Hand-over after the visit to a tank cleaning contractor

They clean oil tanks and want their men out of them. They need a tracked robot that enters the tank, gathers the sludge and feeds it to the suction hose of a vacuum truck. It is to be worked from a valve stand outside. They rent these out with crews, so we plan 20 a year.

**Getting in**
- Through a round side manway, 600 mm clear.
- At most 1,850 mm long, for their transport cage, and 330 kg, for their hoist.
- 3.5 km/h or more across the yard, and a 30% ramp.

**In the tank**
- Explosive atmosphere, zone 0. Oily steel floor with lap welds 6 mm high.
- Sludge with grit, rags and lumps. A jam must not break anything.
- Gather over at least 300 mm of width, at a steady feed of 3 m/min.
- Raise the gathering end by at least 300 mm, to take a bank from above.
- It must stay where it is when the oil is cut off, and when it hangs from a crane.
- Carry 10 kg of lamps, cameras or nozzles at the front.

**What it connects to**
- Suction hose of 150 mm, with a DIN 32676 DN125 clamp tail. Vacuum up to 0.9 bar, and at least 110 mm clear bore through the robot. The full hose drags back with up to 2,000 N.
- Their power pack: 75 L/min at 150 bar, relieving at 175, with up to 30 L/min for each function.
- A recovery rope, which pulls a dead robot out with 4,300 N.

**Our side**
We are a stainless fabrication and machine shop. We have no foundry or moulding tools, and 20 a year won't carry dies. Crews must be able to change worn parts with hand tools.

**Design reasoning**

## What the tank asks for
The robot weighs 294 kg, or 2.88 kN. A 30% ramp takes 0.83 kN of that, and the full hose pulls 2.0 kN. The worst load on the gathering end comes from a jam. If a lump stalls a screw at 380 N m, the flight meets it at a mean radius of 115 mm with 3.3 kN. With a pitch of 72 mm (5.7 degrees) and friction of 0.3, that becomes 3.3 / tan 22.4° = 8 kN along the axis, and 8 kN × 115 mm = 920 N m tilting the drum. On oily lumps friction may fall to 0.1, which gives 3.3 / tan 11.4° = 16 kN.

For zone 0 the robot itself carries no electrics. All motion is hydraulic, the skids and screw drums are brass, and the tracks, scraper and skirt are antistatic rubber.

## Pipe above the tracks
The tracks are 130 mm wide and stand 150 mm apart inside. A suction pipe of 130 mm could lie between them, but the track motors need that space: each reaches to 3 mm from the middle plane. So the pipe runs above, 370 mm up. Seen from the front, with the boom in its travelling position, every point then lies within 277 mm of a centre 200 mm above the floor. The manway has a radius of 300, which leaves 23 mm for a ramp plate.

The pipe lies on a boom of two 12 mm side plates, hinged behind the frame. A nozzle fixed to the chassis would be simpler, but could not take a bank from above.

## Gathering to the middle
One wide screw would deliver to one side, away from a central pipe. Two screws of opposite hand feed inward to a mouth in the middle. They span 336 mm over the drums' ends.

A motor at a drum's end would leave a strip as wide as itself uncut. A chain between the drums needs a sealed case, in a gap that no flight sweeps and that we keep to 32 mm. So a through-shaft motor, 100 mm in diameter and 136 long, sits inside the drums and hangs on one 25 mm plate in the gap. Its oil comes down drilled ways in that plate.

At the head's floor the plate is 133 mm wide. A jam bends it with 8 kN × 135 mm = 1,080 N m over 133 × 25² / 6 = 13,900 mm³, or 78 MPa. The 920 N m of twist adds 38 MPa of shear, about 100 MPa combined. A lump caught under the drum has a lever of 250 mm and no twist, which gives 144 MPa. 304 yields at about 205.

The motor has 160 cm³. At 150 bar that is 382 N m in theory and 330 rated; it reaches 380 at the relief.

## The mouth at the floor
The pipe's bore is 120 mm, or 11,300 mm². At work a rubber skirt leaves a slot of 32 × 338 mm, 10,800 mm², so the sludge moves about as fast in the slot as in the pipe. The skirt folds back for lumps. A rubber scraper runs bent on the floor behind, and the brass skids ride 8 mm clear to pass a 6 mm weld. The funnel is 5 and 6 mm plate with a 10 mm throat plate, and comes off at a flange with six M6 screws.

## Creeping and crossing the yard
A direct orbital motor would turn at 4.6 rpm at 3 m/min (nine teeth of 72 mm per turn), where such motors run unevenly. With a 5.25:1 planetary stage the 50 cm³ motor turns at 24 rpm. At 28 L/min the sprocket makes 107 rpm, or 4.2 km/h. Both tracks and the auger take 28 + 28 + 16 = 72 of the 75 L/min.

Each motor gives 400 N m, or 3.9 kN at the belt's 103 mm radius, so grip is the limit and not torque. The motor's own bearings carry the sprocket. A reversing stall at 470 N m pulls both strands at 4.6 kN, so the idler takes 9.1 kN on two 6004 bearings. That is close to their static rating, and the belt's own tension comes on top. Whether larger bearings are needed is to be worked out before release.

## Lift and tilt that stay put
A floating boom would follow the floor by itself, but would sink when the oil is cut. Both cylinders therefore have double load-holding valves.

The lift cylinder, 40/25 × 100, pushes 18.9 kN at 150 bar on a lever of 235 to 386 mm. The shortest gives 4,400 N m, rated 4,000; boom and head need about 1,250 by estimate, and the payload 150. From the travelling position it swings from -2.9 to +14.7 degrees.

The tilt cylinder, 40/25 × 60, pulls 11.5 kN on at least 95 mm, rated 950 N m, against about 120 by estimate from the head and its payload, with both fully raised. Cylinder pins are 20 mm and the boom's pivot pin is 25.

## Making twenty a year
Most pieces are 304 plate, laser-cut, folded where that saves a seam, and TIG welded. Holes for pins are reamed and oil ways drilled after welding. Rollers, hubs, bosses and pins are turned. The drums are brass tube with turned webs and flat bar wound on edge as flights. The skids are sawn brass bar. The seals in idlers and rollers run on hardened, ground 420 spacers.

We buy motors, cylinders, belts, bearings, seals, bushes, couplers and the pipe's elbow.

## Ten lines out of the mud
Ten hoses end at couplers on the boom's rear. Each pair is a nipple over a socket, and tracks, cylinders and auger have different sizes, so no pair can be reversed there. The two tracks can still be swapped with each other, so can lift and tilt, and so can the auger's two hoses at their quick couplings further forward, so those lines are marked: the laser writes a number on the plate beside each coupler, and the hose that belongs there wears a steel tag with the same number. The model shows neither. Track and lift hoses run inside the boom; the right track's two leave it through a slot, ahead of their couplers. The auger and tilt hoses run along the left side in spiral wrap, over a guard 235 mm out. They hang in a slack bow ahead of it, which the tilting head draws in. Earth straps bridge both pivots.

## Putting it together, and taking it apart
Frame, track units, boom, pipe, mouth and head are welded first. The lift cylinder goes into the frame, then the track units are dowelled and bolted on, the belts levered over the wheels and the covers fitted. Boom, pipe, mouth and head follow. The hoses go on along the way, while their fittings can be reached.

With the belt off, rollers drop out of slots open below. The idler has 18 mm of take-up and draws back 34 mm to free the belt. Each drum comes off with two M8 bolts, set 25 mm apart on the left and 30 on the right, so the drums can't be swapped.

## Checked against the brief
The model doesn't have three things that this list calls for: the ballast, the track brakes and the hose's feeder at the manway.
- **Manway:** met, 277 mm of 300, for the bare robot passing level. What the payload and a ramp's tilt in the opening add is to be worked out before release.
- **Length and mass:** met, 1,650 mm and 294 kg, before ballast and track brakes.
- **Yard speed:** met, 4.2 km/h.
- **Steady 3 m/min:** to be tested.
- **Ramp of 30%:** motors suffice, and grip of 0.30 is needed. By estimate the centre of mass is only 103 mm behind the idlers, so it must go downhill with the boom low. Missed with boom up and payload on: before release, ballast at the frame's rear must stop it tipping; how much is to be worked out, and whether it stays within the 330 - 294 - 10 = 26 kg that the hoist leaves for ballast and track brakes with the payload on. To be tested.
- **Hose drag of 2,000 N:** needs grip of 2.0 / 2.88 = 0.69. An oily floor may not give that; the crew may have to feed the hose. To be tested. Count it as missed on oil: even at 330 kg it needs 2.0 / 3.24 = 0.62. Before release the buyer must say whether a driven feeder at the manway may push the hose, and a trial must show that a full hose then moves on and doesn't buckle inside the tank.
- **Gathering width:** met, 336 mm. The tracks are 410 mm wide over the belts, so passes must overlap.
- **Raising the drums:** met, 1,350 mm × sin 14.7° = 343 mm.
- **Lap welds:** the skids clear them by 2 mm while the tracks stand level; otherwise they may touch, and ride up on their ramps. With the idlers on a weld the mouth rises 6 × 1,068 / 587 = 11 mm, and a scraper that only touched on the level would leave the floor until the operator trimmed it. With the front rollers on it, and ballast or the hose's pull holding the tail down, the rise is 6 × 1,068 / 445 = 14 mm. So the rubber reaches 15 mm below the floor's level and runs bent, which meets both in reach. The model draws it straight, and so shows the mouth 16 mm higher than it works. The operator lets the boom down on its skids while the robot creeps forward, so that the rubber trails, and then lifts it by 8 mm. In the travelling position the rubber hangs only 3 mm off the ground, and may brush it. Missed with the rear rollers on a weld and the full hose pulling the tail down: the mouth can then rise 6 × 1,068 / 245 = 26 mm, and the rubber leaves the floor until the operator trims it. The rubber also leans 16° forward, so on oil it may fold forward instead of trailing. Whether it trails, and how it scrapes when bent, and with the rear rollers on a weld and the hose pulling hard, is to be tested.
- **Jam:** at a friction of 0.3 the carrier holds at the head's floor, with 144 MPa; the welded drum and the rest of the head are to be tested. Missed at 0.1: 16 kN gives about 290 MPa, and the motor is rated for 10 kN of thrust. Before release the auger's relief must be set lower, or carrier and motor made stronger.
- **Holding without oil, and on a crane:** the boom's weight gives about 39 bar and the hanging chassis 26, against valves set at 250. To be tested. Missed for the tracks: they have brake valves but no friction brake, so on a ramp the robot can creep and needs chocks, which go out with it. Before release each sprocket must get a spring-applied brake, released by oil, at the end of its track beam, since the motors' backs stand only 6 mm apart; its fit there is to be checked. It must let go for recovery even when there is no oil.
- **Payload of 10 kg:** the lift has the torque; the brackets are to be tested.
- **Suction hose:** the pipe ends in a DN125 clamp face, 155 mm across. Its hold against 2,000 N is to be tested.
- **Clear bore:** met from the throat to the hose, 120 mm. Missed at the mouth, whose lip keeps out lumps higher than about 50 mm: it must be raised, unless the buyer says that such lumps may stay in the tank.
- **Vacuum of 0.9 bar:** the pipe sees 0.09 × 65 / 5 = 1.2 MPa. The flat mouth plates, if blocked, are to be tested.
- **Recovery at 4,300 N:** the hole in one boom leg bears 4,300 / (13 × 12) = 28 MPa; the rest of the path is to be tested.
- **Zone 0:** no electrics, brass skids, earthed antistatic rubber. To be tested and certified.
- **Oil supply:** met, 72 of 75 L/min. Lift and tilt take the last 3 if they move as well, so nothing is left over at full speed.
- **Hand tools:** met for belts, rollers and drums. Scraper, skirt and skids are held by M6 screws; whether a key reaches those inside the mouth is to be tested. A worn flight must go back to the shop, to be turned off and replaced. A spare pair of drums goes out with each robot.

design.py (build123d, millimetres) builds the pieces and their assembly, and ends with product, the parts list, where each made piece names the folder of its shop programs. Its other words: bodies: what moves as one, the first standing still; joins: how the copies of a body hold; joints: a tree, each at 0 in the pose drawn; loops: pins that close a linkage; couples: gears, screws, belts and cables; cables: drawn only; order: each copy with the way it comes from, and how far; show: about six seconds of the product at work; yearly: how many are made in a year; spec: the ratings, loads, sizes and flows of such a product; drives: what moves each axis; tools: tool points with their payload. Part 1 of 4:

FILE: design.py
"""Hydraulic tank cleaning crawler: two rubber tracks, a lifting suction pipe and a tilting twin-drum auger."""

import functools
import math

from build123d import *

# Sizes hold in the machine's own frame, where x runs rearward from the sprocket axis; those named _S are distances out from the middle plane.

# ---- Rubber track, 130 x 72 x 25 links
TRACK_S, TRACK_W, LINKS = 140, 130, 25
BELT_T, LUG_H, HORN_H = 16, 17, 18
WINDOW = (44, 22)  # the sprocket's teeth enter these
SPROCKET_R, IDLER_R, ROLLER_R = 95, 88, 47
SPROCKET = (0, SPROCKET_R + BELT_T + LUG_H)
IDLER = (-587, IDLER_R + BELT_T + LUG_H)
ROLLERS = [(x, ROLLER_R + BELT_T + LUG_H) for x in (-445, -245)]

# ---- Track beam and its cover
BEAM_W, BEAM_T, BEAM_NOSE = 116, 8, 70
BEAM_FRONT, BEAM_REAR, BEAM_LOW, BEAM_TOP = -632, -166, 46, 182  # the cover's edges are drawn in to stay 12 clear of the belt
BEAM_SET_BACK, BEAM_BROW = 4, 30  # inside the cover's edges, and inside the idler's rim when that is drawn back
ROLLER_SLOT = 12.5  # open below: a roller drops out once its bolts are eased
BEAM_IN = BEAM_W - 2 * BEAM_T
BEAM_DECK_X, BEAM_DECK_Z = -470, 170  # behind the drawn-back idler and under the sagging horns
COVER_T, COVER_BEND, COVER_LIP = 3, 4, 29
COVER_HOLES, COVER_HOLE_D = [(-290, 132), (-190, 168), (-190, 130)], 5
COVER_TAB, COVER_SCREW = (36, 28), (38, 156)  # folded round the end wall; its screw, from the track's middle and the floor
END_T, END_LOW = 20, 60
FOOT_X, FOOT_T, FOOT_L, FOOT_BOLT_S = (-530, -198), 15, 50, (16, 37)
FOOT_DOWEL, FOOT_DOWEL_AT = (8, 24), (-14, 27)  # ISO 2338 dowels set each track unit parallel to the frame
DOWEL_SLOT = (11, 8.04)  # the front dowel stands in a slot, which takes up the error in the pitch of two weldments
RAIL, RAIL_X = (160, 8, 12), -540
FORK_H, FORK_T, FORK_BACK_T, FORK_PLAY = 36, 8, 20, 0.6
FORK_W, FORK_SINK = BEAM_IN - 2, 22.6  # countersunk for ISO 10642 M10
TENSION_L, TENSION_NUT, TAKE_UP = 200, 8, 18  # a headless M16 screw pushes the fork; turned 34 back, between two teeth, it gives the belt 68 of slack
TENSION_THREAD, TENSION_NOSE_D, TENSION_FLATS = 90, 13, (12, 12)  # its plain nose passes the tapped hole; flats and their length
TENSION_X = BEAM_REAR + TENSION_NUT + TAKE_UP
FORK_BACK_X = TENSION_X - TENSION_L

# ---- Idlers and rollers, on sealed stainless 6004 bearings behind lip seals that face the sludge; the room between them is packed with grease
WHEEL_W, WHEEL_BORE, SEAT_DEEP, END_FLOAT = 76, 36, 20, 0.1
BEARING, SEAT_D, JOURNAL_D = (20, 42, 12), 41.98, 19.99  # 6004: the turning ring is tight in N7, the other is clamped on g6
WHEEL_SEAL = (25, 42, 7)  # DIN 3760 A
WAIST_D, WAIST_W = 50, 55
IDLER_T, IDLER_HUB_D, IDLER_FLANGE, IDLER_SCREW_R = 20, 58, (96, 10), 38
IDLER_HOLES = (6, 58, 22)  # count, radius, diameter
BEARING_S = WHEEL_W / 2 - SEAT_DEEP + END_FLOAT
ROLLER_SPAN, IDLER_SPAN = BEAM_IN, FORK_W - 2 * FORK_T
AXLE_THREAD, SPACER_BORE = 24, 20.03  # the spacers are hardened and ground, for the seals' lips
AXLE_RING, AXLE_GROOVE, AXLE_GROOVE_S = (17.5, 1.5), (17.7, 2), 35  # an O-ring under each spacer, squeezed by 22 %

# ---- Track drive
MOTOR_S, MOTOR_PLATE_T, MOTOR_PLATE_R = 95, 15, 66
MOTOR_PILOT, MOTOR_SQUARE, MOTOR_FLANGE_T = 70, 92, 15
MOTOR_D, MOTOR_L, MOTOR_NOSE = 102, 92, 60  # the nose holds the output bearings
MOTOR_GEAR_L, MOTOR_BACK_D = 44, 88  # the planetary stage, and the orbital motor behind it
MOTOR_PORT_X, MOTOR_PORT_S, MOTOR_PORT_H, MOTOR_DIP = 18, 24, 64, 8  # the ports look forward and down, which opens the hoses' loops
SHAFT_SHOULDER_S, SHAFT_END_S = 158, 215  # the motor's shaft
TRACK_SPLINE, SPLINE_PLAY = (6, 26, 32, 6), 0.04  # ISO 14 spline: teeth, root, tip and width
TRACK_SEAL = (70, 90, 10)  # DIN 3760 A
TEETH, SPROCKET_T, TOOTH_H = 9, 20, 14
SPROCKET_SCREWS, SPROCKET_SCREW_R = TEETH, 60
HUB_S, HUB_L, HUB_SKIRT_D, HUB_FLANGE_D, HUB_FLANGE_T, HUB_BOSS_D = 121, 74, 104, 138, 19, 54
HUB_FLANGE_AT = TRACK_S + SPROCKET_T / 2 - HUB_S
CAP_S, CAP_L, CAP_D, CAP_RIM, CAP_TIP_D = 170, 33, 110, 9, 64

# ---- Centre frame
BODY_S, SIDE_T, CHEEK_T, WALL_T = 60, 12, 10, 15  # frame, boom and head have one width
INNER_S, HEAD_S = BODY_S - SIDE_T, BODY_S - CHEEK_T
FRAME_FRONT, FRAME_REAR, FRAME_LOW, FRAME_NOSE_TOP, FRAME_TOP = -590, 100, 62, 166, 212
FRAME_DECK_X, FLOOR_GAP = -70, 30  # the floor stops short of the rear wall, where sludge runs out
FRONT_BOLTS = [(y, 88) for y in (-36, 36)]
FRONT_PLATE_W, FRONT_PLATE_T, FRONT_PLATE_LIP, PLATE_BEND = 150, 5, 45, 6.5
PIVOT, PIVOT_D, PIVOT_BOSS_D, SIDE_PLAY = (160, 155), 25, 50, 0.5
PIVOT_BUSH = (25, 32, 25, 39, 3.5)  # ISO 2795 flanged bush, r7 in H7: bore, outside, length, flange and its thickness
PIVOT_PLATE_T, PIVOT_LUG_T = 10, 20
PIVOT_BOLTS = [(y, z) for y in (-30, 30) for z in (92, 194)]
NIPPLE_Y = (-17, 17)
PIVOT_BOSS_L = 2 * (INNER_S - SIDE_PLAY - PIVOT_BUSH[4])

# ---- Pins and cylinders
PIN_D, PIN_PLAY, PIN_PROUD = 20, 0.1, (9, 2)
FLAG_T, FLAG_L, FLAG_RIM = 5, 28, 6
PIVOT_FLAG_L = 32  # on the far side; it keeps the boom's pin, whatever hangs on the eyes
EYE_BUSH = (20, 23, 25)  # ISO 3547 wrapped bushes in the cylinders' eyes, which run without grease
LIFT_FOOT, LIFT_PIN = (-260, 112), (-500, 260)
LIFT_CLOSED, LIFT_STROKE, LIFT_EYE_W = 275, 100, 25
LIFT_VALVE, LIFT_PORTS, LIFT_PORT_H = (58, 40, 31), (44, 74), 52  # the ports look up, so that their hoses gain slack as the boom rises
TILT_CLOSED, TILT_STROKE, TILT_EYE_W, TILT_PORT_X, TILT_PORT_S = 164, 60, 50, 40, 36
TILT_FRONT_PORT, TILT_FRONT_RISE, TILT_FRONT_SWING = (118, 13), 36, 8  # in a block beside the barrel, it looks up and back along the cheek
TILT_BLOCK, TILT_PORT_L = (30, 22, 25), 13  # wide, high and long; both ports are deeper than a standard stud
TILT_BASE, TILT_PISTON, TILT_GALLERY, TILT_GLAND = 28, 18, (10, 5), 19  # collars on the piston leave a gallery at each end
TILT_WAYS, TILT_WAY_D, TILT_VALVE = (35.5, 118.5), 3, (94, 18, 30)  # only the valve opens into the galleries, where the piston never runs
TILT_PIPE_D, TILT_PIPE_R, TILT_PIPE_X = 6, 27, 84  # a steel pipe leads from each port under the barrel to the valve; the front one crosses behind the banjos
TILT_PIPE_S = (24, 21)  # where the pipes leave the rear port's floor and the front port's block
RAM_BORE, RAM_ROD, RAM_TUBE = 40, 25, 50  # ISO 3320 bore and rod
PIN_BOSS_D, PIN_BOSS_L = 36, INNER_S - LIFT_EYE_W / 2 - SIDE_PLAY  # the bosses carry the pins close beside the eyes

# ---- Boom, drawn level; it stands raised by BOOM_POSE
BOOM_POSE = 1.3
BOOM_FRONT, BOOM_REAR, BOOM_LOW, BOOM_NOSE_LOW, BOOM_TOP = -828, 222, 232, 285, 329
BOOM_EDGE, BOOM_RAIL = 324, (860, 36, 10)
TOW_HOLE, LEG_HOLE = ((193, 182), 13), ((158, 191), 20)  # the first takes a 1 t shackle of the recovery rope
BOOM_SLOT, BOOM_SLOT_AT = (96, 44, 12), (58, 273)  # for the right track's hoses
CLIP_X, CLIP_SCREW_Z = (-596, -59), 321  # clips on the near rail hold the tilt hoses off the track
DECK_X, DECK_Z = (-650, 100), 292
NOSE_TIP, NOSE_SCREW = (-866, 303), (-846, 296)  # the boom's sides reach under the elbow
ELBOW_LUG = (28, 8)  # behind each nose
TIE_X, TIE_T = -795, 10
TIE_BOLTS = [(y, 297) for y in (-30, 30)]
GUARD_S, GUARD_T = 235, 15
SHELF_X, SHELF_T, SHELF_S = (40, 230), 10, 128
SHELF_BOLT_X, SHELF_BOLT_S, REAR_EYE_X, BRACKET_T = (77, 135), 106, 196, 6  # the eyes are DIN 580 M10
SHELF_WASHER = (10.5, 20, 2)  # ISO 7089
BRACKET_SLOT = 17  # takes up the tolerance in the welded pipe's length
BULKHEAD_X, BULKHEAD_T, BULKHEAD_HOLE, THIN_HOLE = 212, 8, 17, 13.5  # the holes take G3/8 and G1/4 bulkhead tails
PORT_ROWS, PORT_S = (266, 220), 24  # below the clamp of the suction hose
SIDE_ROWS, SIDE_S, PORT_EDGE = (296, 246), (86, 136), 20  # open enough for a spanner and for fingers on the sleeves
LEFT_TRACK_LINES, LIFT_LINES = [[(side * PORT_S, z) for z in PORT_ROWS] for side in (-1, 1)]
RIGHT_TRACK_LINES = [(SIDE_S[0], z) for z in SIDE_ROWS]
TILT_LINES, AUGER_LINES = [[(-s, z) for z in SIDE_ROWS] for s in SIDE_S]

# ---- Suction pipe
PIPE_D, PIPE_T, PIPE_Z, PIPE_FRONT, PIPE_REAR = 130, 5, 370, -808, 262  # the wall is thick against grit
FERRULE_D, FERRULE_L, FERRULE_MOUTH, FERRULE_RIM, FERRULE_CONE = 155, 24, 125, 5.6, 20  # DIN 32676 DN125 clamp face, for the tail of the 150 hose
FERRULE_GROOVE = (146, 3)  # takes the bead of that standard's gasket
ELBOW_R, ELBOW_ANGLE = 150, 30
NECK_ANGLE, NECK_L, COLLAR_L, THROAT_T = 40, 71, 20, 10
FLANGE_D, FLANGE_T, FLANGE_BOLTS, FLANGE_BOLT_R = 163, 10, 6, 74
O_RING, O_GROOVE = (126, 3), (4, 2.3)  # squeezed by 23 % when the flanges meet
STEP_X, STEP_Z, STEP_T, STEP_S = (-578, -390), 343, 10, 154
MID_EYE_X, MID_EYE_S = -553, (139, 98)  # the near eye stands outside the couplers, with room for a shackle behind it
RIB_T, RIB_PITCH, RIB_LOW, RIB_HEEL, RIB_KNEE, RIB_TOE = 8, 34, 331, 53, 80, (142, 340)  # a rib under the step on each side of its eye
COUPLER_X, COUPLER_T, COUPLER_BEND = -404, 4, 5
COUPLERS = [(-84, 410), (-106, 378)]
COUPLER_BOLTS = [(x, 128) for x in (-475, -432)]

# ---- Mouth: a funnel of flat plates round the throat
MOUTH_S, MOUTH_T, MOUTH_BEND, MOUTH_LOW, MOUTH_LIP = 169, 5, 6.5, 12, 52  # the plates carry the head's push to the pipe
INLET_TOP = 24  # above the skids' soles: at work, a rubber skirt under the lip leaves a slot of about the pipe's area, and gives way to lumps
MOUTH_REAR, MOUTH_RIDGE, MOUTH_CHIN = (-967, 90), (-1018, 90), (-1056, 66)  # corners of the end plate
MOUTH_FRONT, MOUTH_FRONT_T = (-1046, 70), 6  # this plate carries the tower
WING_SLOPE = 0.53
THROAT_FRONT, THROAT_RIDGE, THROAT_GUSSET, THROAT_REAR, THROAT_REAR_S = 68, 50, -30, -70, 45
SKID_X, SKID, SKID_TAB, SKID_SCREW_X, SKID_SCREW_S = -1068, (54, 30, 10), (-14, 23), (-7, 7), 153
SKID_RAMP, SKID_SLOPE = 22, 16  # under toe and heel, to ride over the floor's 6 lap welds
SCRAPER, SCRAPER_DROP, SCRAPER_STRIP = (330, 68, 6), 33, (330, 24, 3)  # the rubber runs bent, and stays down when the idlers or front rollers ride up on a lap weld
SKIRT, SKIRT_DROP = (330, 52, 6), 17
SCRAPER_BOLTS = [(y, 22) for y in (-135, -45, 45, 135)]

# ---- Tower
TOWER_S, TOWER_TOP, TOWER_BACK_X, TOWER_BACK = 44, 421, -1030, (66, 6)
TOWER_T = 12  # with a waist of 53, it bears the tilt cylinder's full push of 22 kN at 125 MPa
TILT_PIVOT, TILT_FOOT = (-1075, 283), (-1068, 395)
TOWER_FOOT_T, TOWER_FOOT_LOW, WELD_LAND = 8, 205, 4  # spreads the head's load to the mouth's wings
TILT_BOSS_D, TILT_BUSH = 40, (20, 26, 20, 32, 3)  # ISO 2795 flanged bushes
TILT_BOSS_L = 2 * (HEAD_S - SIDE_PLAY - TILT_BUSH[4])
TOWER_BOSS_D, TOWER_BOSS_L = 44, TOWER_S - TOWER_T - TILT_EYE_W / 2 - SIDE_PLAY
TILT_NIPPLE_Y, TILT_NIPPLE_AT = 18, 145

# ---- Head, measured from the tilt pivot
AUGER, ROD_PIN = (-118, -176), (-190, 11)
HEAD_FLOOR_X, HEAD_FLOOR_Z, HEAD_FLOOR_T = (-186, -32), -41, 20  # it reaches back close to the pivot, which takes a jam's thrust
HOOD_CENTRE, HOOD_R, HOOD_T, HOOD_ARC, HOOD_S, HOOD_CORNER = (-133, -211), 187, 4, (33, 102), 168, 12
TOP_CORNER, TOP_SLOPE, TOP_L, TOP_T, TOP_LIP, TOP_FOLD = (-183, 58), 30, 72, 5, 28, 35
TOP_NOTCH_W, TOP_NOTCH_DEEP = 42, 29  # under the ear bracket: a drill chuck of 40 passes straight down to the carrier's front port in the welded head
EAR_W, EAR_T, EAR_BEND, EAR_L, EAR_H = 84, 3, 4, 122, 51
EAR_HOLES, EAR_HOLE_D = [(a, 40) for a in (58, 85, 112)], 8.5
EAR_BOLTS = [(42, y) for y in (-26, 26)]
ARM_ROOT, ARM_DROOP, ARM_S, ARM_T, ARM_BEND = (-84, 57), 22, 80, 3, 4
ARM_L, ARM_HALF, ARM_LIP = 174, (32, 17), 14
ARM_PIVOT, ARM_LOCK, ARM_SWING, ARM_TIP_BOLT = (26, -14), (28, 14), 75, 158
TIP_L, TIP_H, TIP_T, TIP_BEND, TIP_OUT, TIP_HOLE_D, TIP_SET = 47, 32, 6, 12, 40, 13, 5  # the tips meet the tank's wall first
ARM_WASHER = (8.4, 21, 4)  # DIN 7349, thick enough to bridge the slot
STANDOFF_D, STANDOFF_BORE = 20, 8.5
CHEEK_SLOT = (-79, -7, 66, 25)  # for the auger's hoses

# ---- Auger. A lump that stalls it at 380 N m pushes along the axis on one flight, which tilts that drum with 920 N m.
JAM = 8000
DRUM_D, DRUM_T, DRUM_S = 204, 6, (16, 168)
DRUM_BORE = 186  # behind the web
WEB_S, WEB_T, WEB_PLAY = 102, 16, 0.1
WEB_LIP = (6, 4)  # width and height of the seam round the web's rim; it is turned on, and fused to the shell
WEB_HOLE, WEB_HOLE_AT = (55, 22), (90, 135, 225, 270)
WEB_SCREW_R = (12.5, 15)  # left and right differ, so that a drum fits only the side from which it feeds inward
WEB_SEAT, WEB_DOWEL, WEB_DOWEL_R = (64, 3), (6, 16), 45  # a recess centres the hub, and a dowel clocks its spline to the bolts' holes
DRUM_WASHER = ARM_WASHER  # spreads a bolt's 14 kN over the brass at 50 MPa
FLIGHT_H, FLIGHT_T, FLIGHT_PITCH, FLIGHT_TURN, FLIGHT_S, FLIGHT_START = 25, 10, 72, 702, 22, 140  # half hard, and softened only at the weld: the free corner folds at 9 kN
FLIGHT_GAP = 0.1  # the coil is sprung open to slide on, and drawn down on to the shell as it is tacked
FLIGHT_R = DRUM_D / 2 + FLIGHT_H / 2 + FLIGHT_GAP
CARRIER_T, CARRIER_R, CARRIER_NOSE = 25, 74, 59
CARRIER_SEAT, CARRIER_WAY_D, CROSS_WAY_D = (156, 0.5), 9, 10  # the auger's oil runs down inside the plate, to the faced seat of the motor's flange
CARRIER_TAB, TAB_PROUD, TAB_PLAY = (-19, 48), 1, 0.4  # the tab brings the two ports up through the head's floor
AUGER_PILOT, AUGER_FLANGE = 100, (2 * CARRIER_R, 14)
AUGER_BOLT_R, AUGER_HOLES, AUGER_PORT_AT = 62, 10, 58  # two of the flange's holes carry oil, and the others screws
AUGER_RING, AUGER_RING_SEAT = (12, 2), (16, 1.5)  # an O-ring round each of the two, squeezed by 25 %
AUGER_BODY_S, AUGER_NOSE_S = 52, 68  # the gear set lies in the middle, with a taper roller bearing at each end; a jam gives them 9 kN
AUGER_JOURNAL_D, AUGER_SHOULDER_S, AUGER_END_S = 60, 70, 104  # one shaft runs right through; the bolts draw each hub against its shoulder
AUGER_THREAD = (12, 30)  # from and to what depth the shaft's ends are tapped, which leaves the bolts 30 to stretch in
AUGER_SPLINE, AUGER_SEAL = (8, 46, 54, 9), (90, 110, 12)  # ISO 14 spline and DIN 3760 A seal
DRUM_HUB_S, DRUM_HUB_D, DRUM_FLANGE = 54, 122, (158, 11)
HUB_SCREWS, HUB_SCREW_R, HUB_SCREW_AT, WEB_THREAD = 12, 72, 7.5, 10.5  # the hub is screwed to the welded drum from inside, and outlives it

# ---- Fittings and screws
G38, G14, PIPE_PITCH = 16.66, 13.16, 1.337  # ISO 228 pipe threads
STUD_L, PORT_L, G38_CORE = 12, 14, 15.25  # ISO 1179: the stud, the port's thread, and the tap drill
TAIL_L, END_L, END_GRIP, ADAPTER_L, COUPLING_L = 26, 55, 10, 20, 92
THIN_END_L = 48
HOSE_ENDS = {G38: (22, 21, 8, END_L), G14: (19, 15, 3, THIN_END_L)}  # for 3/8 and 3/16 hose, by thread: flats, ferrule, oil way and length
NIPPLES = {6: (22, 16.1, 50), 10: (24, 19.7, 57), 12: (30, 24.5, 64)}  # ISO 16028, by size: flats, nose and length
SOCKETS = {6: (22, 28, 56), 10: (27, 32, 62), 12: (32, 38, 66)}  # flats, sleeve and length
BANJO_D, BANJO_H, BANJO_L, BANJO_HEAD, BONDED_SEAL = 27, 22, 62, 8, (17.28, 23.8, 2.03)  # for G3/8
BANJO_SWEEP = 25  # the banjos point rearward, so that their hoses bend gently
ANGLED_RISE, ANGLED_TURN, ANGLED_L = 24, 60, 42
HOSE_D, THIN_HOSE_D = 15, 10  # compact hose: 3/8 SAE 100R17 for 210 bar and 3/16 for 350 bar, whose least bend radii are 65 and 45
CLIP_D, CLIP_W, CLIP_T, CLIP_LINER, CLIP_BEND, CLIP_REACH, CLIP_END = 22, 15, 1, 1.8, 1.5, 22, 29  # DIN 3016-1
CLIP_AXIS, CLIP_LEGS = CLIP_D / 2 + CLIP_LINER + CLIP_T, 2 * CLIP_T + 0.2
FRAME_EARTH, BOOM_EARTH, UMBILICAL_EARTH = (70, 184), (146, 228), (200, 226)
LUG_T, LUG_L, LUG_AXIS, STRAP_D = 2, 26, 4, 5
CLEAR = {6: 6.6, 8: 9, 10: 11, 12: 13.5, 16: 17.5, 20: 21}
PITCH = {6: 1, 8: 1.25, 10: 1.5, 12: 1.75, 16: 2}
HEXAGON = {6: (10, 4, 5.2), 8: (13, 5.3, 6.8), 10: (16, 6.4, 8.4), 12: (18, 7.5, 10.8), 16: (24, 10, 14.8)}  # flats, head, nut

UP = (Align.CENTER, Align.CENTER, Align.MIN)
DOWN = (Align.CENTER, Align.CENTER, Align.MAX)
SIDES = (-1, 1)


# ---------------------------------------------------------------- sketching aids
def polar(centre, r, angle):
    return centre[0] + r * math.cos(math.radians(angle)), centre[1] + r * math.sin(math.radians(angle))


def rounded(corners, close=True):
    """Edges through corners (x, y) or (x, y, radius)."""
    spots, arcs = [Vector(*c[:2]) for c in corners], []
    for k, corner in enumerate(corners):
        here = spots[k]
        if len(corner) == 2:
            arcs.append((here, None, here))
            continue
        back, on = (spots[k - 1] - here).normalized(), (spots[(k + 1) % len(spots)] - here).normalized()
        half, r = math.acos(back.dot(on)) / 2, corner[2]
        arcs.append((here + back * r / math.tan(half), here + (back + on).normalized() * (r / math.sin(half) - r), here + on * r / math.tan(half)))
    edges = []
    for k, (start, middle, end) in enumerate(arcs):
        if middle is not None:
            edges.append(Edge.make_three_point_arc(start, middle, end))
        following = arcs[(k + 1) % len(arcs)][0]
        if (close or k + 1 < len(arcs)) and (following - end).length > 1e-6:
            edges.append(Edge.make_line(end, following))
    return edges


def outline(*corners):
    face = Face(Wire(rounded(corners)))
    return face if face.normal_at().Z > 0 else -face


def folded(corners, t, r):
    """The section of a sheet whose outer face runs through corners, turning left, with inner radius r."""
    spots = [Vector(*c) for c in corners]
    normals = [Vector(0, 0, 1).cross((b - a).normalized()) for a, b in zip(spots, spots[1:])]
    mitres = [normals[0], *((a + b) / (1 + a.dot(b)) for a, b in zip(normals, normals[1:])), normals[-1]]
    inner = [tuple(p + m * t)[:2] for p, m in zip(spots, mitres)][::-1]
    return outline(corners[0], *[(*c, r + t) for c in corners[1:-1]], corners[-1], inner[0], *[(*c, r) for c in inner[1:-1]], inner[-1])


def holes(spots, d):
    """Round holes in the sketch that is open."""
    with Locations(*spots):
        Circle(d / 2, mode=Mode.SUBTRACT)


def tapped(d, depth):
    """A blind tapped hole down from the location that is open; the drill goes three pitches deeper."""
    core, deep = (d - PITCH[d]) / 2, depth + 3 * PITCH[d]
    section = outline((0, 0), (d / 2, 0), (d / 2, -depth), (core, -depth), (core, -deep), (0, -deep - 0.36 * core))
    add(Solid.revolve(Plane.XZ * section, 360, Axis.Z), mode=Mode.SUBTRACT)


def drilled(d, depth):
    """A blind hole with the drill's point, down from the location that is open."""
    turned([(0, 0), (d / 2, 0), (d / 2, -depth), (0, -depth - 0.18 * d)], Mode.SUBTRACT)


def turned(profile, mode=Mode.ADD):
    """Revolves (radius, z) corners about z, in the part that is open."""
    add(Solid.revolve(Plane.XZ * outline(*profile), 360, Axis.Z), mode=mode)


def ring(d, bore, length, edge=0.5):
    r, b, e = d / 2, bore / 2, edge
    return [(b + e, 0), (r - e, 0), (r, e), (r, length - e), (r - e, length), (b + e, length), (b, length - e), (b, e)]


def hexagon(flats, z0, z1):
    """A chamfered hexagon about z, in the part that is open."""
    r, cut = flats / 2, flats * 0.05
    prism = Solid.extrude(outline(*[polar((0, 0), r / math.cos(math.pi / 6), 60 * k) for k in range(6)]).moved(Location((0, 0, z0))), (0, 0, z1 - z0))
    cone = outline((0, z0), (0.98 * r, z0), (1.2 * r, z0 + 1.3 * cut), (1.2 * r, z1 - 1.3 * cut), (0.98 * r, z1), (0, z1))
    add(prism & Solid.revolve(Plane.XZ * cone, 360, Axis.Z))


def spline_outline(size, play=0):
    """The corners of a straight-sided spline's teeth; they meet inside its root."""
    count, _, tip, width = size
    reach, half = tip / 2 + 0.2, (width - play) / 2
    tooth = [Vector(reach, -half), Vector(reach, half), Vector(half / math.tan(math.pi / count), half)]
    return [tuple(p.rotate(Axis.Z, 360 / count * k))[:2] for k in range(count) for p in tooth]


def spline(size, start, end, play=0, mode=Mode.ADD):
    """A spline along z, in the part that is open; the play comes off the shaft."""
    section = outline(*spline_outline(size, play)) + Face(Wire.make_circle((size[1] - play) / 2))
    add(Solid.extrude(section.face().moved(Location((0, 0, start))), (0, 0, end - start)), mode=mode)


def place(at, z, x=None):
    return Location(Plane(origin=at, z_dir=z, x_dir=x))


def outward(side, s, xz):
    """On an axis across the machine, s from the middle: z points away from the middle, y up."""
    return place((xz[0], side * s, xz[1]), (0, side, 0), (-side, 0, 0))


def inward(side, s, xz):
    return outward(side, s, xz) * Rot(0, 180, 0)


def upright(side, s, t):
    """For a plate drawn in side view, whose outer face is s from the middle."""
    return Pos(0, side * (s - t / 2) + t / 2, 0) * Rot(90, 0, 0)


def across(x):
    """For a plate drawn in end view, from x rearward."""
    return Location(Plane.YZ.offset(x))


def level(side, z, t):
    """For a plate drawn in plan on the far side, from z upward; the near one is turned over."""
    return Pos(0, 0, z) if side > 0 else Pos(0, 0, z + t) * Rot(180, 0, 0)


def spot(where, *point):
    return (where * Pos(*point)).position


def way(where, *direction):
    return spot(where, *direction) - where.position


# ---------------------------------------------------------------- track unit
def belt_line(out):
    """The track's run in side view, out from its inner face; it starts under the sprocket."""
    slope = 2 * math.degrees(math.atan2(SPROCKET_R - IDLER_R, SPROCKET[0] - IDLER[0]))
    rear = [polar(SPROCKET, SPROCKET_R + out, a) for a in (-90, 0, 90 + slope)]
    front = [polar(IDLER, IDLER_R + out, a) for a in (90 + slope, 180, 270)]
    return Wire([Edge.make_three_point_arc(*rear), Edge.make_line(rear[2], front[0]), Edge.make_three_point_arc(*front), Edge.make_line(front[2], rear[0])])


def make_track():
    cord = belt_line(BELT_T / 2)

    def links(phase):  # x along the track, y across it, z away from the wheels
        steps = [(k + phase) / LINKS for k in range(LINKS)]
        return [place(cord.position_at(s), cord.tangent_at(s).cross(Vector(0, 0, 1)), cord.tangent_at(s)) for s in steps]

    def block(low, high):  # each is z, length, and from y to y
        rims = [Wire.make_polygon([(-l / 2, a, z), (l / 2, a, z), (l / 2, b, z), (-l / 2, b, z)]) for z, l, a, b in (low, high)]
        return Solid.make_loft(rims, ruled=True)

    lug = block((2, 58, 12, TRACK_W / 2 - 0.5), (BELT_T / 2 + LUG_H + 1, 34, 15, TRACK_W / 2 - 14))
    horn = block((-2, 28, 12.5, 26), (-BELT_T / 2 - HORN_H, 15, 15, 22))
    with BuildPart() as track:
        with BuildSketch():
            add(Face(belt_line(BELT_T), [belt_line(0)]))
        extrude(amount=TRACK_W / 2, both=True)
        add([p * Rot(0, 0, turn) * lug for phase, turn in ((0.25, 0), (0.75, 180)) for p in links(phase)])
        add([p * Rot(0, 0, turn) * horn for turn in (0, 180) for p in links(0.5)])
        with Locations(*links(0)):
            Box(*WINDOW, 2 * BELT_T, mode=Mode.SUBTRACT)
        with BuildSketch():
            add(Face(belt_line(BELT_T + LUG_H)))
        extrude(amount=TRACK_W, both=True, mode=Mode.INTERSECT)
    return track.part


def roller_slots(width, mode=Mode.SUBTRACT):
    """Slots for the rollers' bolts, open below, in the sketch that is open."""
    with Locations(*[(x, z - 30) for x, z in ROLLERS]):
        SlotCenterToCenter(60, width, rotation=90, mode=mode)


def make_beam_side():
    front, rear, top = BEAM_FRONT + BEAM_SET_BACK, BEAM_REAR - BEAM_SET_BACK, BEAM_TOP - COVER_BEND
    with BuildPart() as side:
        with BuildSketch():
            add(outline((front, BEAM_LOW, BEAM_NOSE - BEAM_SET_BACK), (rear, BEAM_LOW), (rear, top), (front, top, BEAM_BROW)))
            roller_slots(ROLLER_SLOT)
        extrude(amount=BEAM_T)
    return side.part


def make_beam_top():
    with BuildPart() as top:
        with BuildSketch():
            with Locations((BEAM_DECK_X, 0)):
                Rectangle(BEAM_REAR - END_T - BEAM_DECK_X, BEAM_IN, align=(Align.MIN, Align.CENTER))
        extrude(amount=BEAM_T)
    return top.part


def make_right_cover():
    s, top = BEAM_W / 2 + COVER_T, BEAM_TOP + COVER_T
    with BuildPart() as cover:
        with BuildSketch(Plane.YZ.offset(BEAM_FRONT)):
            add(folded([(s, BEAM_LOW), (s, top), (s - COVER_LIP, top)], COVER_T, COVER_BEND))
        extrude(amount=BEAM_REAR - BEAM_FRONT)
        fillet(cover.edges().filter_by(Axis.Y).group_by(Axis.Z)[0].group_by(Axis.X)[0], BEAM_NOSE)
        with BuildSketch(Plane.XZ):
            roller_slots(CLEAR[12], Mode.ADD)
            with Locations(*COVER_HOLES):
                Circle(COVER_HOLE_D / 2)
        extrude(amount=BEAM_W, both=True, mode=Mode.SUBTRACT)
        fillet([corner.sort_by(Axis.Y)[0] for corner in cover.edges().filter_by(Axis.Z).filter_by_position(Axis.Z, BEAM_TOP, top).group_by(Axis.X)], 10)
        with Locations((BEAM_REAR, s, COVER_SCREW[1])):  # the tab's bend is relieved on both sides
            Box(2 * COVER_BEND + 4, 2 * COVER_T, COVER_TAB[1] + 2 * COVER_T, mode=Mode.SUBTRACT)
        with BuildSketch(Plane.XY.offset(COVER_SCREW[1])):
            add(folded([(BEAM_REAR + COVER_T, s - COVER_TAB[0]), (BEAM_REAR + COVER_T, s), (BEAM_REAR - 2 * COVER_BEND, s)], COVER_T, COVER_BEND))
        extrude(amount=COVER_TAB[1] / 2, both=True)
        with Locations(place((BEAM_REAR + COVER_T, *COVER_SCREW), (1, 0, 0))):
            Hole(CLEAR[8] / 2, COVER_T)
    return cover.part


def make_left_cover():
    return mirror(make_right_cover(), Plane.XZ)


def make_end_wall():
    w, top = BEAM_IN / 2, BEAM_TOP - BEAM_T
    with BuildPart() as wall:
        with BuildSketch():
            add(outline((-w, END_LOW), (w, END_LOW), (w, top), (-w, top)))
            holes([(0, IDLER[1])], 16)
            holes([COVER_SCREW], 8)
        extrude(amount=END_T)
    return wall.part


MOTOR_BOLTS = [(a * MOTOR_SQUARE / 2, b * MOTOR_SQUARE / 2) for a in SIDES for b in SIDES]
PLATE_BOLTS = [tuple(Vector(at).rotate(Axis.Z, MOTOR_DIP))[:2] for at in MOTOR_BOLTS]


def make_motor_plate():
    r = MOTOR_PLATE_R
    with BuildPart() as plate:
        with BuildSketch():
            add(outline((BEAM_REAR, -r), (r, -r, 32), (r, r, 32), (-r, r), (BEAM_REAR, BEAM_TOP - BEAM_T - SPROCKET[1] - 4)))
            holes([(0, 0)], MOTOR_PILOT)
            holes(PLATE_BOLTS, 10)
        extrude(amount=MOTOR_PLATE_T)
    return plate.part


def make_beam_foot():
    root = TRACK_S - BEAM_W / 2
    with BuildPart() as foot:
        with BuildSketch():
            add(outline((-FOOT_L / 2, root), (-FOOT_L / 2, 6, 8), (FOOT_L / 2, 6, 8), (FOOT_L / 2, root)))
            holes([(0, s) for s in FOOT_BOLT_S], 10)
            holes([FOOT_DOWEL_AT], FOOT_DOWEL[0])
        extrude(amount=FOOT_T)
    return foot.part


def make_guide_rail():
    with BuildPart() as rail:
        Box(*RAIL)
    return rail.part


def make_fork_leg():
    h, back = FORK_H / 2, FORK_BACK_X - IDLER[0]
    with BuildPart() as leg:
        with BuildSketch():
            add(outline((-h - 2, -h, h), (back, -h), (back, h), (-h - 2, h, h)))
        extrude(amount=FORK_T)
        with Locations((0, 0, FORK_T)):
            CounterSinkHole(CLEAR[10] / 2, FORK_SINK / 2, counter_sink_angle=90)
    return leg.part


def make_tension_bolt():
    nose, (flats, length) = TENSION_NOSE_D / 2, TENSION_FLATS
    with BuildPart() as screw:
        turned([(0, -TENSION_L), (nose - 1, -TENSION_L), (nose, 1 - TENSION_L), (nose, nose - 8 - TENSION_THREAD), (8, -TENSION_THREAD), (8, nose - 8), (nose, 0), (0, 0)])
        with Locations(*[(0, side * (flats / 2 + 2), 0) for side in SIDES]):
            Box(16, 4, length, align=DOWN, mode=Mode.SUBTRACT)
    return screw.part


def make_fork_back():
    with BuildPart() as back:
        with BuildSketch():
            Rectangle(IDLER_SPAN, FORK_H)
        extrude(amount=FORK_BACK_T)
    return back.part


def wheel_bore():
    """Two bearing and seal seats with the shoulder between them, from the upper end down."""
    w, seat, bore = WHEEL_W / 2, SEAT_D / 2, WHEEL_BORE / 2
    half = [(seat + 0.8, w), (seat, w - 0.8), (seat, w - SEAT_DEEP), (bore, w - SEAT_DEEP)]
    return half + [(r, -z) for r, z in half[::-1]]


def make_roller():
    w, r = WHEEL_W / 2, ROLLER_R
    half = [(WAIST_D / 2, WAIST_W / 2), (r, WAIST_W / 2), (r, w - 2), (r - 2, w)]
    with BuildPart() as roller:
        turned([(r, -z) for r, z in half[::-1]] + half + wheel_bore())
    return roller.part


IDLER_SCREWS = [polar((0, 0), IDLER_SCREW_R, 360 / IDLER_HOLES[0] * (k + 0.5)) for k in range(IDLER_HOLES[0])]


def make_idler_hub():
    w, r, flange, face, back = WHEEL_W / 2, IDLER_HUB_D / 2, IDLER_FLANGE[0] / 2, IDLER_T / 2, IDLER_T / 2 + IDLER_FLANGE[1]
    with BuildPart() as hub:
        turned([(r - 1, -w), (r, 1 - w), (r, face), (flange, face), (flange, back - 1), (flange - 1, back), (r, back), (r, w - 1), (r - 1, w), *wheel_bore()])
        with Locations(*IDLER_SCREWS):
            Hole(4)
    return hub.part


def make_idler_disc():
    count, radius, d = IDLER_HOLES
    with BuildPart() as disc:
        with BuildSketch():
            Circle(IDLER_R)
            holes([(0, 0)], IDLER_HUB_D + 0.4)
            holes(IDLER_SCREWS, CLEAR[8])
            with PolarLocations(radius, count):
                Circle(d / 2, mode=Mode.SUBTRACT)
        extrude(amount=IDLER_T / 2, both=True)
    return disc.part


def axle(span, thread):
    end, seat = span / 2 - 0.2, JOURNAL_D / 2  # the spacers stand proud, so the end screws clamp them and the inner rings
    floor, (near, far) = AXLE_GROOVE[0] / 2, [AXLE_GROOVE_S + a * AXLE_GROOVE[1] / 2 for a in SIDES]
    half = [(WHEEL_SEAL[0] / 2, BEARING_S), (seat, BEARING_S), (seat, near), (floor, near), (floor, far), (seat, far), (seat, end - 1), (seat - 1, end), (0, end)]
    with BuildPart() as shaft:
        turned([(r, -z) for r, z in half[::-1]] + half)
        with Locations(Pos(0, 0, end), Rot(180, 0, 0) * Pos(0, 0, end)):
            tapped(thread, AXLE_THREAD)
    return shaft.part


def make_roller_axle():
    return axle(ROLLER_SPAN, 12)


def make_idler_axle():
    return axle(IDLER_SPAN, 10)


def sleeve(d, bore, length, edge=0.5):
    with BuildPart() as tube:
        turned(ring(d, bore, length, edge))
    return tube.part


def spacer(span, stock):
    """The seal's running sleeve; stock is what is left on each side for grinding."""
    return sleeve(WHEEL_SEAL[0] + 2 * stock, SPACER_BORE - 2 * stock, span / 2 - BEARING_S - BEARING[2], 0.5 + stock)


def make_roller_spacer(stock=0):
    return spacer(ROLLER_SPAN, stock)


def make_idler_spacer(stock=0):
    return spacer(IDLER_SPAN, stock)


SPROCKET_HOLES = [polar((0, 0), SPROCKET_SCREW_R, 360 / SPROCKET_SCREWS * k) for k in range(SPROCKET_SCREWS)]


def make_sprocket():
    tip = SPROCKET_R + TOOTH_H
    with BuildPart() as wheel:
        with BuildSketch():
            Circle(SPROCKET_R)
            with PolarLocations(0, TEETH, start_angle=180):
                add(outline((SPROCKET_R - 6, -19), (tip, -8, 5), (tip, 8, 5), (SPROCKET_R - 6, 19)))
            holes([(0, 0)], HUB_SKIRT_D + 0.4)
            holes(SPROCKET_HOLES, CLEAR[8])
        extrude(amount=SPROCKET_T)
    return wheel.part


HUB_THREAD = 12


def make_sprocket_hub():
    skirt, flange, boss, bore, seal = HUB_SKIRT_D / 2, HUB_FLANGE_D / 2, HUB_BOSS_D / 2, TRACK_SPLINE[1] / 2, TRACK_SEAL[1] / 2
    face, floor, seat = HUB_FLANGE_AT + HUB_FLANGE_T, SHAFT_SHOULDER_S - HUB_S, TRACK_SEAL[2] + 1
    with BuildPart() as hub:
        turned([(seal + 1, 0), (skirt - 1, 0), (skirt, 1), (skirt, HUB_FLANGE_AT), (flange, HUB_FLANGE_AT), (flange, face - 1.5), (flange - 1.5, face),
                (boss, face), (boss, HUB_L - 1), (boss - 1, HUB_L), (bore, HUB_L), (bore, floor + 0.5), (bore + 0.5, floor),
                (seal - 6, floor), (seal - 6, seat), (seal, seat), (seal, 1)])
        spline(TRACK_SPLINE, 0, HUB_L, mode=Mode.SUBTRACT)
        with Locations(*[Pos(x, y, HUB_FLANGE_AT) * Rot(180, 0, 0) for x, y in SPROCKET_HOLES]):
            tapped(8, HUB_THREAD)
    return hub.part


def make_hub_cap():
    recess, deep, hole = HUB_BOSS_D / 2 + 0.1, HUB_S + HUB_L - CAP_S, CLEAR[20] / 2
    with BuildPart() as cap:
        turned([(recess + 1, 0), (CAP_D / 2, 0), (CAP_D / 2, CAP_RIM), (CAP_TIP_D / 2, CAP_L), (hole, CAP_L), (hole, deep), (recess, deep), (recess, 1)])
    return cap.part


def make_track_motor():
    """Orbital motor with a planetary stage, and a brake valve under its ports; z = 0 is its mounting face."""
    port = MOTOR_PORT_S - MOTOR_S
    with BuildPart() as case:
        with BuildSketch():
            RectangleRounded(MOTOR_SQUARE + 22, MOTOR_SQUARE + 22, 11)
            holes(MOTOR_BOLTS, CLEAR[10])
        extrude(amount=-MOTOR_FLANGE_T)
        r, back, nose = MOTOR_D / 2, MOTOR_BACK_D / 2, MOTOR_PILOT / 2 - 0.02
        turned([(0, -MOTOR_L), (back - 3, -MOTOR_L), (back, 3 - MOTOR_L), (back, -MOTOR_GEAR_L), (r - 3, -MOTOR_GEAR_L), (r, 3 - MOTOR_GEAR_L), (r, 0),
                (nose, 0), (nose, MOTOR_NOSE - 1), (nose - 1, MOTOR_NOSE), (0, MOTOR_NOSE)])
        with Locations((0, MOTOR_PORT_H / 2, port)):
            Box(2 * MOTOR_PORT_X + 28, MOTOR_PORT_H, 32)
        with Locations(*[place((a * MOTOR_PORT_X, MOTOR_PORT_H, port), (0, 1, 0)) for a in SIDES]):
            Hole(G38 / 2, PORT_L)
        with Locations((0, 0, MOTOR_NOSE)):
            Hole(20.05, MOTOR_NOSE + 40)
    return case.part


def make_track_motor_shaft():
    shoulder, thread, end, r = SHAFT_SHOULDER_S - MOTOR_S, HUB_S + HUB_L - 1 - MOTOR_S, SHAFT_END_S - MOTOR_S, TRACK_SPLINE[2] / 2
    with BuildPart() as shaft:
        spline(TRACK_SPLINE, shoulder, thread, SPLINE_PLAY)
        turned([(0, shoulder), (r, shoulder), (r, thread - 1), (r - 1, thread), (0, thread)], Mode.INTERSECT)
        turned([(0, -39.9), (20, -39.9), (20, shoulder), (10, shoulder), (10, end - 1), (9, end), (0, end)])
    return shaft.part


# ---------------------------------------------------------------- centre frame
LIFT_FOOT_FLAG, LIFT_PIN_FLAG, TILT_FOOT_FLAG, TILT_PIVOT_FLAG, ROD_PIN_FLAG = 90, 0, -55, -110, -45  # the way each flag points
PIVOT_FLAG = -20


def pin_hole(at, flag):
    """A pin's reamed hole and the tapped one for its flag, in the sketch that is open."""
    holes([at], PIN_D)
    holes([polar(at, FLAG_L, flag)], 6)


def make_frame_side():
    with BuildPart() as side:
        with BuildSketch():
            add(outline((FRAME_FRONT, FRAME_LOW), (FRAME_REAR, FRAME_LOW), (FRAME_REAR, FRAME_TOP), (-110, FRAME_TOP, 40), (-190, FRAME_NOSE_TOP, 40),
                        (FRAME_FRONT, FRAME_NOSE_TOP)))
            with Locations(SPROCKET):  # the motor passes through
                Circle(MOTOR_D / 2 + 3, mode=Mode.SUBTRACT)
            with Locations(polar(SPROCKET, MOTOR_PORT_H / 2 + 2, 180 + MOTOR_DIP)):
                RectangleRounded(MOTOR_PORT_H + 4, 2 * MOTOR_PORT_X + 36, 4, rotation=MOTOR_DIP, mode=Mode.SUBTRACT)
            pin_hole(LIFT_FOOT, LIFT_FOOT_FLAG)
            holes([FRAME_EARTH], 6)
        extrude(amount=SIDE_T)
    return side.part


FOOT_BOLTS = [(x, side * s) for side in SIDES for x in FOOT_X for s in FOOT_BOLT_S]
FOOT_DOWELS = [(x + FOOT_DOWEL_AT[0], side * FOOT_DOWEL_AT[1]) for side in SIDES for x in FOOT_X]


def make_frame_floor():
    with BuildPart() as floor:
        with BuildSketch():
            with Locations((FRAME_FRONT + WALL_T, 0)):
                Rectangle(FRAME_REAR - FRAME_FRONT - 2 * WALL_T - FLOOR_GAP, 2 * INNER_S, align=(Align.MIN, Align.CENTER))
            holes(FOOT_BOLTS, CLEAR[10])
            holes(FOOT_DOWELS[1::2], FOOT_DOWEL[0])
            with Locations(*FOOT_DOWELS[::2]):
                SlotOverall(*DOWEL_SLOT, mode=Mode.SUBTRACT)
            holes([(-400, 0), (-100, 0)], 40)  # drains
        extrude(amount=SIDE_T)
    return floor.part


def deck(span):
    with BuildPart() as plate:
        with BuildSketch():
            with Locations((sum(span) / 2, 0)):
                Rectangle(span[1] - span[0], 2 * INNER_S)
        extrude(amount=SIDE_T)
    return plate.part


def make_frame_deck():
    return deck((FRAME_DECK_X, FRAME_REAR - WALL_T))


def frame_wall(top, bolts, d):
    with BuildPart() as wall:
        with BuildSketch():
            add(outline((-INNER_S, FRAME_LOW), (INNER_S, FRAME_LOW), (INNER_S, top), (-INNER_S, top)))
            holes(bolts, d)
        extrude(amount=WALL_T)
    return wall.part


def make_frame_front_wall():
    return frame_wall(FRAME_NOSE_TOP, FRONT_BOLTS, 10)


def make_frame_rear_wall():
    return frame_wall(FRAME_TOP, PIVOT_BOLTS, 12)


def make_front_plate():
    x, top = FRAME_FRONT - FRONT_PLATE_T, FRAME_NOSE_TOP + PLATE_BEND + FRONT_PLATE_T
    with BuildPart() as plate:
        with BuildSketch(Plane.XZ):
            add(folded([(x + FRONT_PLATE_LIP, top), (x, top), (x, FRAME_LOW + 4)], FRONT_PLATE_T, PLATE_BEND))
        extrude(amount=FRONT_PLATE_W / 2, both=True)
        with BuildSketch(Plane.YZ.offset(x)):
            with Locations(*FRONT_BOLTS):
                Circle(CLEAR[10] / 2)
        extrude(amount=FRONT_PLATE_T, mode=Mode.SUBTRACT)
    return plate.part


def make_pivot_plate():
    with BuildPart() as plate:
        with BuildSketch():
            add(outline(*[(y, z, 10) for y, z in ((-46, 72), (46, 72), (46, FRAME_TOP), (-46, FRAME_TOP))]))
            holes(PIVOT_BOLTS, CLEAR[12])
        extrude(amount=PIVOT_PLATE_T)
    return plate.part

def make_pivot_lug():
    root = FRAME_REAR + PIVOT_PLATE_T - PIVOT[0]
    with BuildPart() as lug:
        with BuildSketch():
            add(outline((root, -68), (41, -38, 36), (41, 38, 36), (root, 48)))
            holes([(0, 0)], PIVOT_BOSS_D + 0.3)
        extrude(amount=PIVOT_LUG_T / 2, both=True)
    return lug.part


def make_pivot_boss():
    with BuildPart() as boss:
        turned(ring(PIVOT_BOSS_D, PIVOT_BUSH[1], PIVOT_BOSS_L))
        with Locations(*[place((PIVOT_BOSS_D / 2, 0, PIVOT_BOSS_L / 2 + y), (1, 0, 0)) for y in NIPPLE_Y]):
            Hole(3, PIVOT_BOSS_D / 2)
    return boss.part


PIVOT_THREAD, PIVOT_PIN_S = 20, (BODY_S, BODY_S + PIN_PROUD[0])


def make_pivot_pin():
    """Its flag is welded on at the +z end."""
    r, near, far = (PIVOT_D - PIN_PLAY / 2) / 2, 0.1 - PIVOT_PIN_S[0], PIVOT_PIN_S[1]
    with BuildPart() as pin:
        turned([(0, near), (r - 1, near), (r, near + 1), (r, far - 1), (r - 1, far), (0, far)])
        with Locations(Pos(0, 0, far), Pos(0, 0, near) * Rot(180, 0, 0)):
            tapped(10, PIVOT_THREAD)
    return pin.part


def make_pin_boss():
    return sleeve(PIN_BOSS_D, PIN_D, PIN_BOSS_L)


def pin(s):
    """Its flag sits on z = 0, and it runs down through a fork 2 s wide."""
    r, top, tip = (PIN_D - PIN_PLAY) / 2, PIN_PROUD[0], -2 * s - PIN_PROUD[1]
    with BuildPart() as body:
        turned([(0, tip), (r - 1.5, tip), (r, tip + 1.5), (r, top - 1), (r - 1, top), (0, top)])
    return body.part


def make_long_pin():
    return pin(BODY_S)


def make_short_pin():
    return pin(TOWER_S)


def pin_flag(d, length):
    head, tail = d / 2 + FLAG_RIM, 9
    lean = math.degrees(math.acos((head - tail) / length))
    big, small = [[polar(c, r, a) for a in angles] for c, r, angles in (((0, 0), head, (lean, 180, -lean)), ((length, 0), tail, (-lean, 0, lean)))]
    with BuildPart() as flag:
        with BuildSketch():
            with BuildLine():
                ThreePointArc(*big)
                Line(big[2], small[0])
                ThreePointArc(*small)
                Line(small[2], big[0])
            make_face()
            holes([(0, 0)], d + 0.1)
            holes([(length, 0)], CLEAR[6])
        extrude(amount=FLAG_T)
    return flag.part


def make_pin_flag():
    return pin_flag(PIN_D, FLAG_L)


def make_pivot_flag():
    return pin_flag(PIVOT_D, PIVOT_FLAG_L)


# ---------------------------------------------------------------- cylinders: the foot pin lies along y at the origin, the rod points to +x
def along_x(profile, mode=Mode.ADD):
    add(Solid.revolve(outline(*profile), 360, Axis.X), mode=mode)


def barrel(start, base, gland, front):
    r, bore, rod = RAM_TUBE / 2, RAM_BORE / 2, RAM_ROD / 2 + 0.05
    return [(start, 0), (start, r - 2), (start + 2, r), (front - 2, r), (front, r - 2), (front, rod), (gland, rod), (gland, bore), (base, bore), (base, 0)]


def piston(base, thick, end):
    return [(base, 0), (base, RAM_BORE / 2 - 0.05), (base + thick, RAM_BORE / 2 - 0.05), (base + thick, RAM_ROD / 2), (end, RAM_ROD / 2), (end, 0)]


def ram_eye(x, d, width, neck=0):
    with Locations(Location((x, 0, 0), (90, 0, 0))):
        Cylinder(d / 2, width)
    if neck:
        with Locations((x + neck / 2, 0, 0)):
            Box(abs(neck), width, 0.8 * d)
    with Locations(Location((x, 0, 0), (90, 0, 0))):
        Cylinder(EYE_BUSH[1] / 2, 2 * width, mode=Mode.SUBTRACT)


LIFT_PORT_PLACES = [Pos(x, 0, LIFT_PORT_H) for x in LIFT_PORTS]


def make_lift_barrel():
    """The double load-holding valve sits over the foot. One half shuts the piston's side, right under it; the other shuts the rod's side, through a steel pipe."""
    base, gland, wall, valve_x = 42, 174, RAM_BORE / 2 + 0.5, sum(LIFT_PORTS) / 2
    with BuildPart() as tube:
        with Locations((valve_x, 0, LIFT_PORT_H)):
            Box(*LIFT_VALVE, align=DOWN)
        with Locations((gland - 8, 0, wall)):
            Cylinder(10, 20, align=UP)
        with Locations(place((valve_x, 0, 33), (1, 0, 0))):
            Cylinder(5, gland - 8 - valve_x, align=UP)
        along_x(barrel(24, base, gland, 239))
        with Locations(*LIFT_PORT_PLACES):
            Hole(G14 / 2, PORT_L)
        ram_eye(0, 40, LIFT_EYE_W, 24)
    return tube.part


def make_lift_rod():
    with BuildPart() as rod:
        along_x(piston(42, 32, LIFT_CLOSED - 22))
        ram_eye(LIFT_CLOSED, 40, LIFT_EYE_W, -24)
    return rod.part


TILT_PORT_PLACES = [place((TILT_PORT_X, -TILT_PORT_S, 0), (0, -1, 0), (1, 0, 0)),
                    Pos(TILT_FRONT_PORT[0], -TILT_PORT_S, TILT_FRONT_PORT[1]) * Rot(0, -90 - TILT_FRONT_RISE, 0)]


def tilt_line(corners, d, mode=Mode.ADD):
    """A pipe or its bore through corners, with an elbow at each; where it crosses to the far side, it bends under the barrel."""
    with Locations(*corners[1:-1]):
        Sphere(2 * d / 3, mode=mode)
    for a, b in zip(corners, corners[1:]):
        if a.Y < 0 < b.Y:
            add(Solid.revolve(Face(Wire.make_circle(d / 2, Plane(origin=b))), math.degrees(math.atan2(a.Z, a.Y)), Axis.X), mode=mode)
        else:
            with Locations(place(a, b - a)):
                Cylinder(d / 2, (b - a).length, align=UP, mode=mode)


def make_tilt_barrel():
    """The ports are on the near side, and the double load-holding valve on the far one. One half shuts the piston's side, and the other the rod's."""
    gland, (wide, high, long) = TILT_BASE + sum(TILT_GALLERY) + TILT_PISTON + TILT_STROKE, TILT_BLOCK
    floor = spot(TILT_PORT_PLACES[1], 0, 0, 4 - long)
    rear = [Vector(TILT_PORT_X, -TILT_PIPE_S[0], z) for z in (0, math.sqrt(TILT_PIPE_R ** 2 - TILT_PIPE_S[0] ** 2))]
    front = [floor, Vector(floor.X, -TILT_PIPE_S[1], floor.Z), Vector(0, -TILT_PIPE_S[1], floor.Z).normalized() * TILT_PIPE_R + (TILT_PIPE_X, 0, 0)]
    pipes = [[*run, Vector(run[-1].X, TILT_PIPE_R, 0)] for run in (rear, front)]
    with BuildPart() as tube:
        with Locations(TILT_PORT_PLACES[0]):
            Cylinder(11, TILT_PORT_S - RAM_BORE / 2 - 0.5, align=DOWN)
        with Locations(TILT_PORT_PLACES[1] * Pos(0, -high / 2, 0)):
            Box(high, wide, long, align=(Align.CENTER, Align.MIN, Align.MAX))
        along_x([(TILT_BASE, 0), (TILT_BASE, RAM_BORE / 2), (gland, RAM_BORE / 2), (gland, 0)], Mode.SUBTRACT)
        with Locations((sum(TILT_WAYS) / 2, RAM_BORE / 2 + 0.5, 0)):
            Box(*TILT_VALVE, align=(Align.CENTER, Align.MIN, Align.CENTER))
        along_x(barrel(14, TILT_BASE, gland, gland + TILT_GLAND))
        for pipe in pipes:
            tilt_line(pipe[-3:], TILT_PIPE_D)
        with Locations(*TILT_PORT_PLACES):
            Hole(G14 / 2, TILT_PORT_L)
        for pipe, port, x in zip(pipes, ([], [TILT_PORT_PLACES[1].position]), TILT_WAYS):
            tilt_line([*port, *pipe, Vector(x, TILT_PIPE_R, 0), Vector(x, RAM_BORE / 2 - 2, 0)], TILT_WAY_D, Mode.SUBTRACT)
        ram_eye(0, 46, TILT_EYE_W)
    return tube.part


def make_tilt_rod():
    with BuildPart() as rod:
        along_x(piston(TILT_BASE + TILT_GALLERY[0], TILT_PISTON, TILT_CLOSED - 12))
        with Locations(place((TILT_BASE, 0, 0), (1, 0, 0))):  # the collars
            Cylinder(RAM_ROD / 2 + 3, sum(TILT_GALLERY) + TILT_PISTON, align=UP)
        ram_eye(TILT_CLOSED, 36, 2 * (HEAD_S - SIDE_PLAY))
    return rod.part


# ---------------------------------------------------------------- boom
def make_boom_side():
    with BuildPart() as side:
        with BuildSketch():
            add(outline((NOSE_TIP[0], BOOM_NOSE_LOW, 8), (-690, BOOM_NOSE_LOW, 20), (-630, BOOM_LOW, 40), (132, BOOM_LOW, 20), (121, 118, 24), (200, 118, 28),
                        (BOOM_REAR, 204, 60),
                        (BOOM_REAR, BOOM_EDGE), (BOOM_FRONT + 25, BOOM_EDGE), (BOOM_FRONT, BOOM_EDGE - 4), (*NOSE_TIP, 8)))
            holes([PIVOT], PIVOT_D)
            holes([NOSE_SCREW], CLEAR[8])
            pin_hole(LIFT_PIN, LIFT_PIN_FLAG)
            holes([polar(PIVOT, PIVOT_FLAG_L, PIVOT_FLAG), BOOM_EARTH, UMBILICAL_EARTH], 6)
            for at, d in (TOW_HOLE, LEG_HOLE):
                holes([at], d)
            with Locations(BOOM_SLOT_AT):
                RectangleRounded(*BOOM_SLOT, mode=Mode.SUBTRACT)
        extrude(amount=SIDE_T)
    return side.part


RAIL_MIDDLE = (BOOM_FRONT + BOOM_RAIL[0] / 2, BOOM_TOP - BOOM_RAIL[1] / 2)
RAIL_HOLES = [(x - RAIL_MIDDLE[0], CLIP_SCREW_Z - RAIL_MIDDLE[1]) for x in CLIP_X]


def make_boom_rail():
    with BuildPart() as rail:
        with BuildSketch(Plane.XZ):
            Rectangle(*BOOM_RAIL[:2])
            holes(RAIL_HOLES, 6)
        extrude(amount=BOOM_RAIL[2] / 2, both=True)
    return rail.part


def make_boom_deck():
    return deck(DECK_X)


def saddle(half, low, spots, d, t, play, thin=()):
    """A cross plate that the pipe lies in."""
    with BuildPart() as plate:
        with BuildSketch():
            add(outline((-half, low), (half, low), (half, BOOM_TOP - 6), (-half, BOOM_TOP - 6)))
            holes([(0, PIPE_Z)], PIPE_D + play)
            holes(spots, d)
            if thin:
                holes(thin, THIN_HOLE)
        extrude(amount=t)
    return plate.part


def make_front_tie():
    return saddle(INNER_S, BOOM_NOSE_LOW, TIE_BOLTS, CLEAR[8], TIE_T, 1)


def make_rear_tie():
    return saddle(INNER_S, PORT_ROWS[1] - PORT_EDGE, LEFT_TRACK_LINES, BULKHEAD_HOLE, BULKHEAD_T, 1, LIFT_LINES)


def make_pipe_lug():
    return saddle(INNER_S - 7, BOOM_NOSE_LOW, TIE_BOLTS, 8, TIE_T, 0.1)


def make_elbow_lug():
    """Its inner edge meets the inside of the elbow's bend."""
    length, t = ELBOW_LUG
    with BuildPart() as lug:
        with BuildSketch():
            with Locations((NOSE_SCREW[0] + 3, BOOM_NOSE_LOW)):
                RectangleRounded(length, 2 * (BOOM_TOP - BOOM_NOSE_LOW), 3, align=(Align.CENTER, Align.MIN))
            with Locations((PIPE_FRONT, PIPE_Z - ELBOW_R)):
                Circle(ELBOW_R - math.sqrt((PIPE_D / 2) ** 2 - (INNER_S - t) ** 2) - 0.05, mode=Mode.INTERSECT)
            holes([NOSE_SCREW], 8)
        extrude(amount=t)
    return lug.part
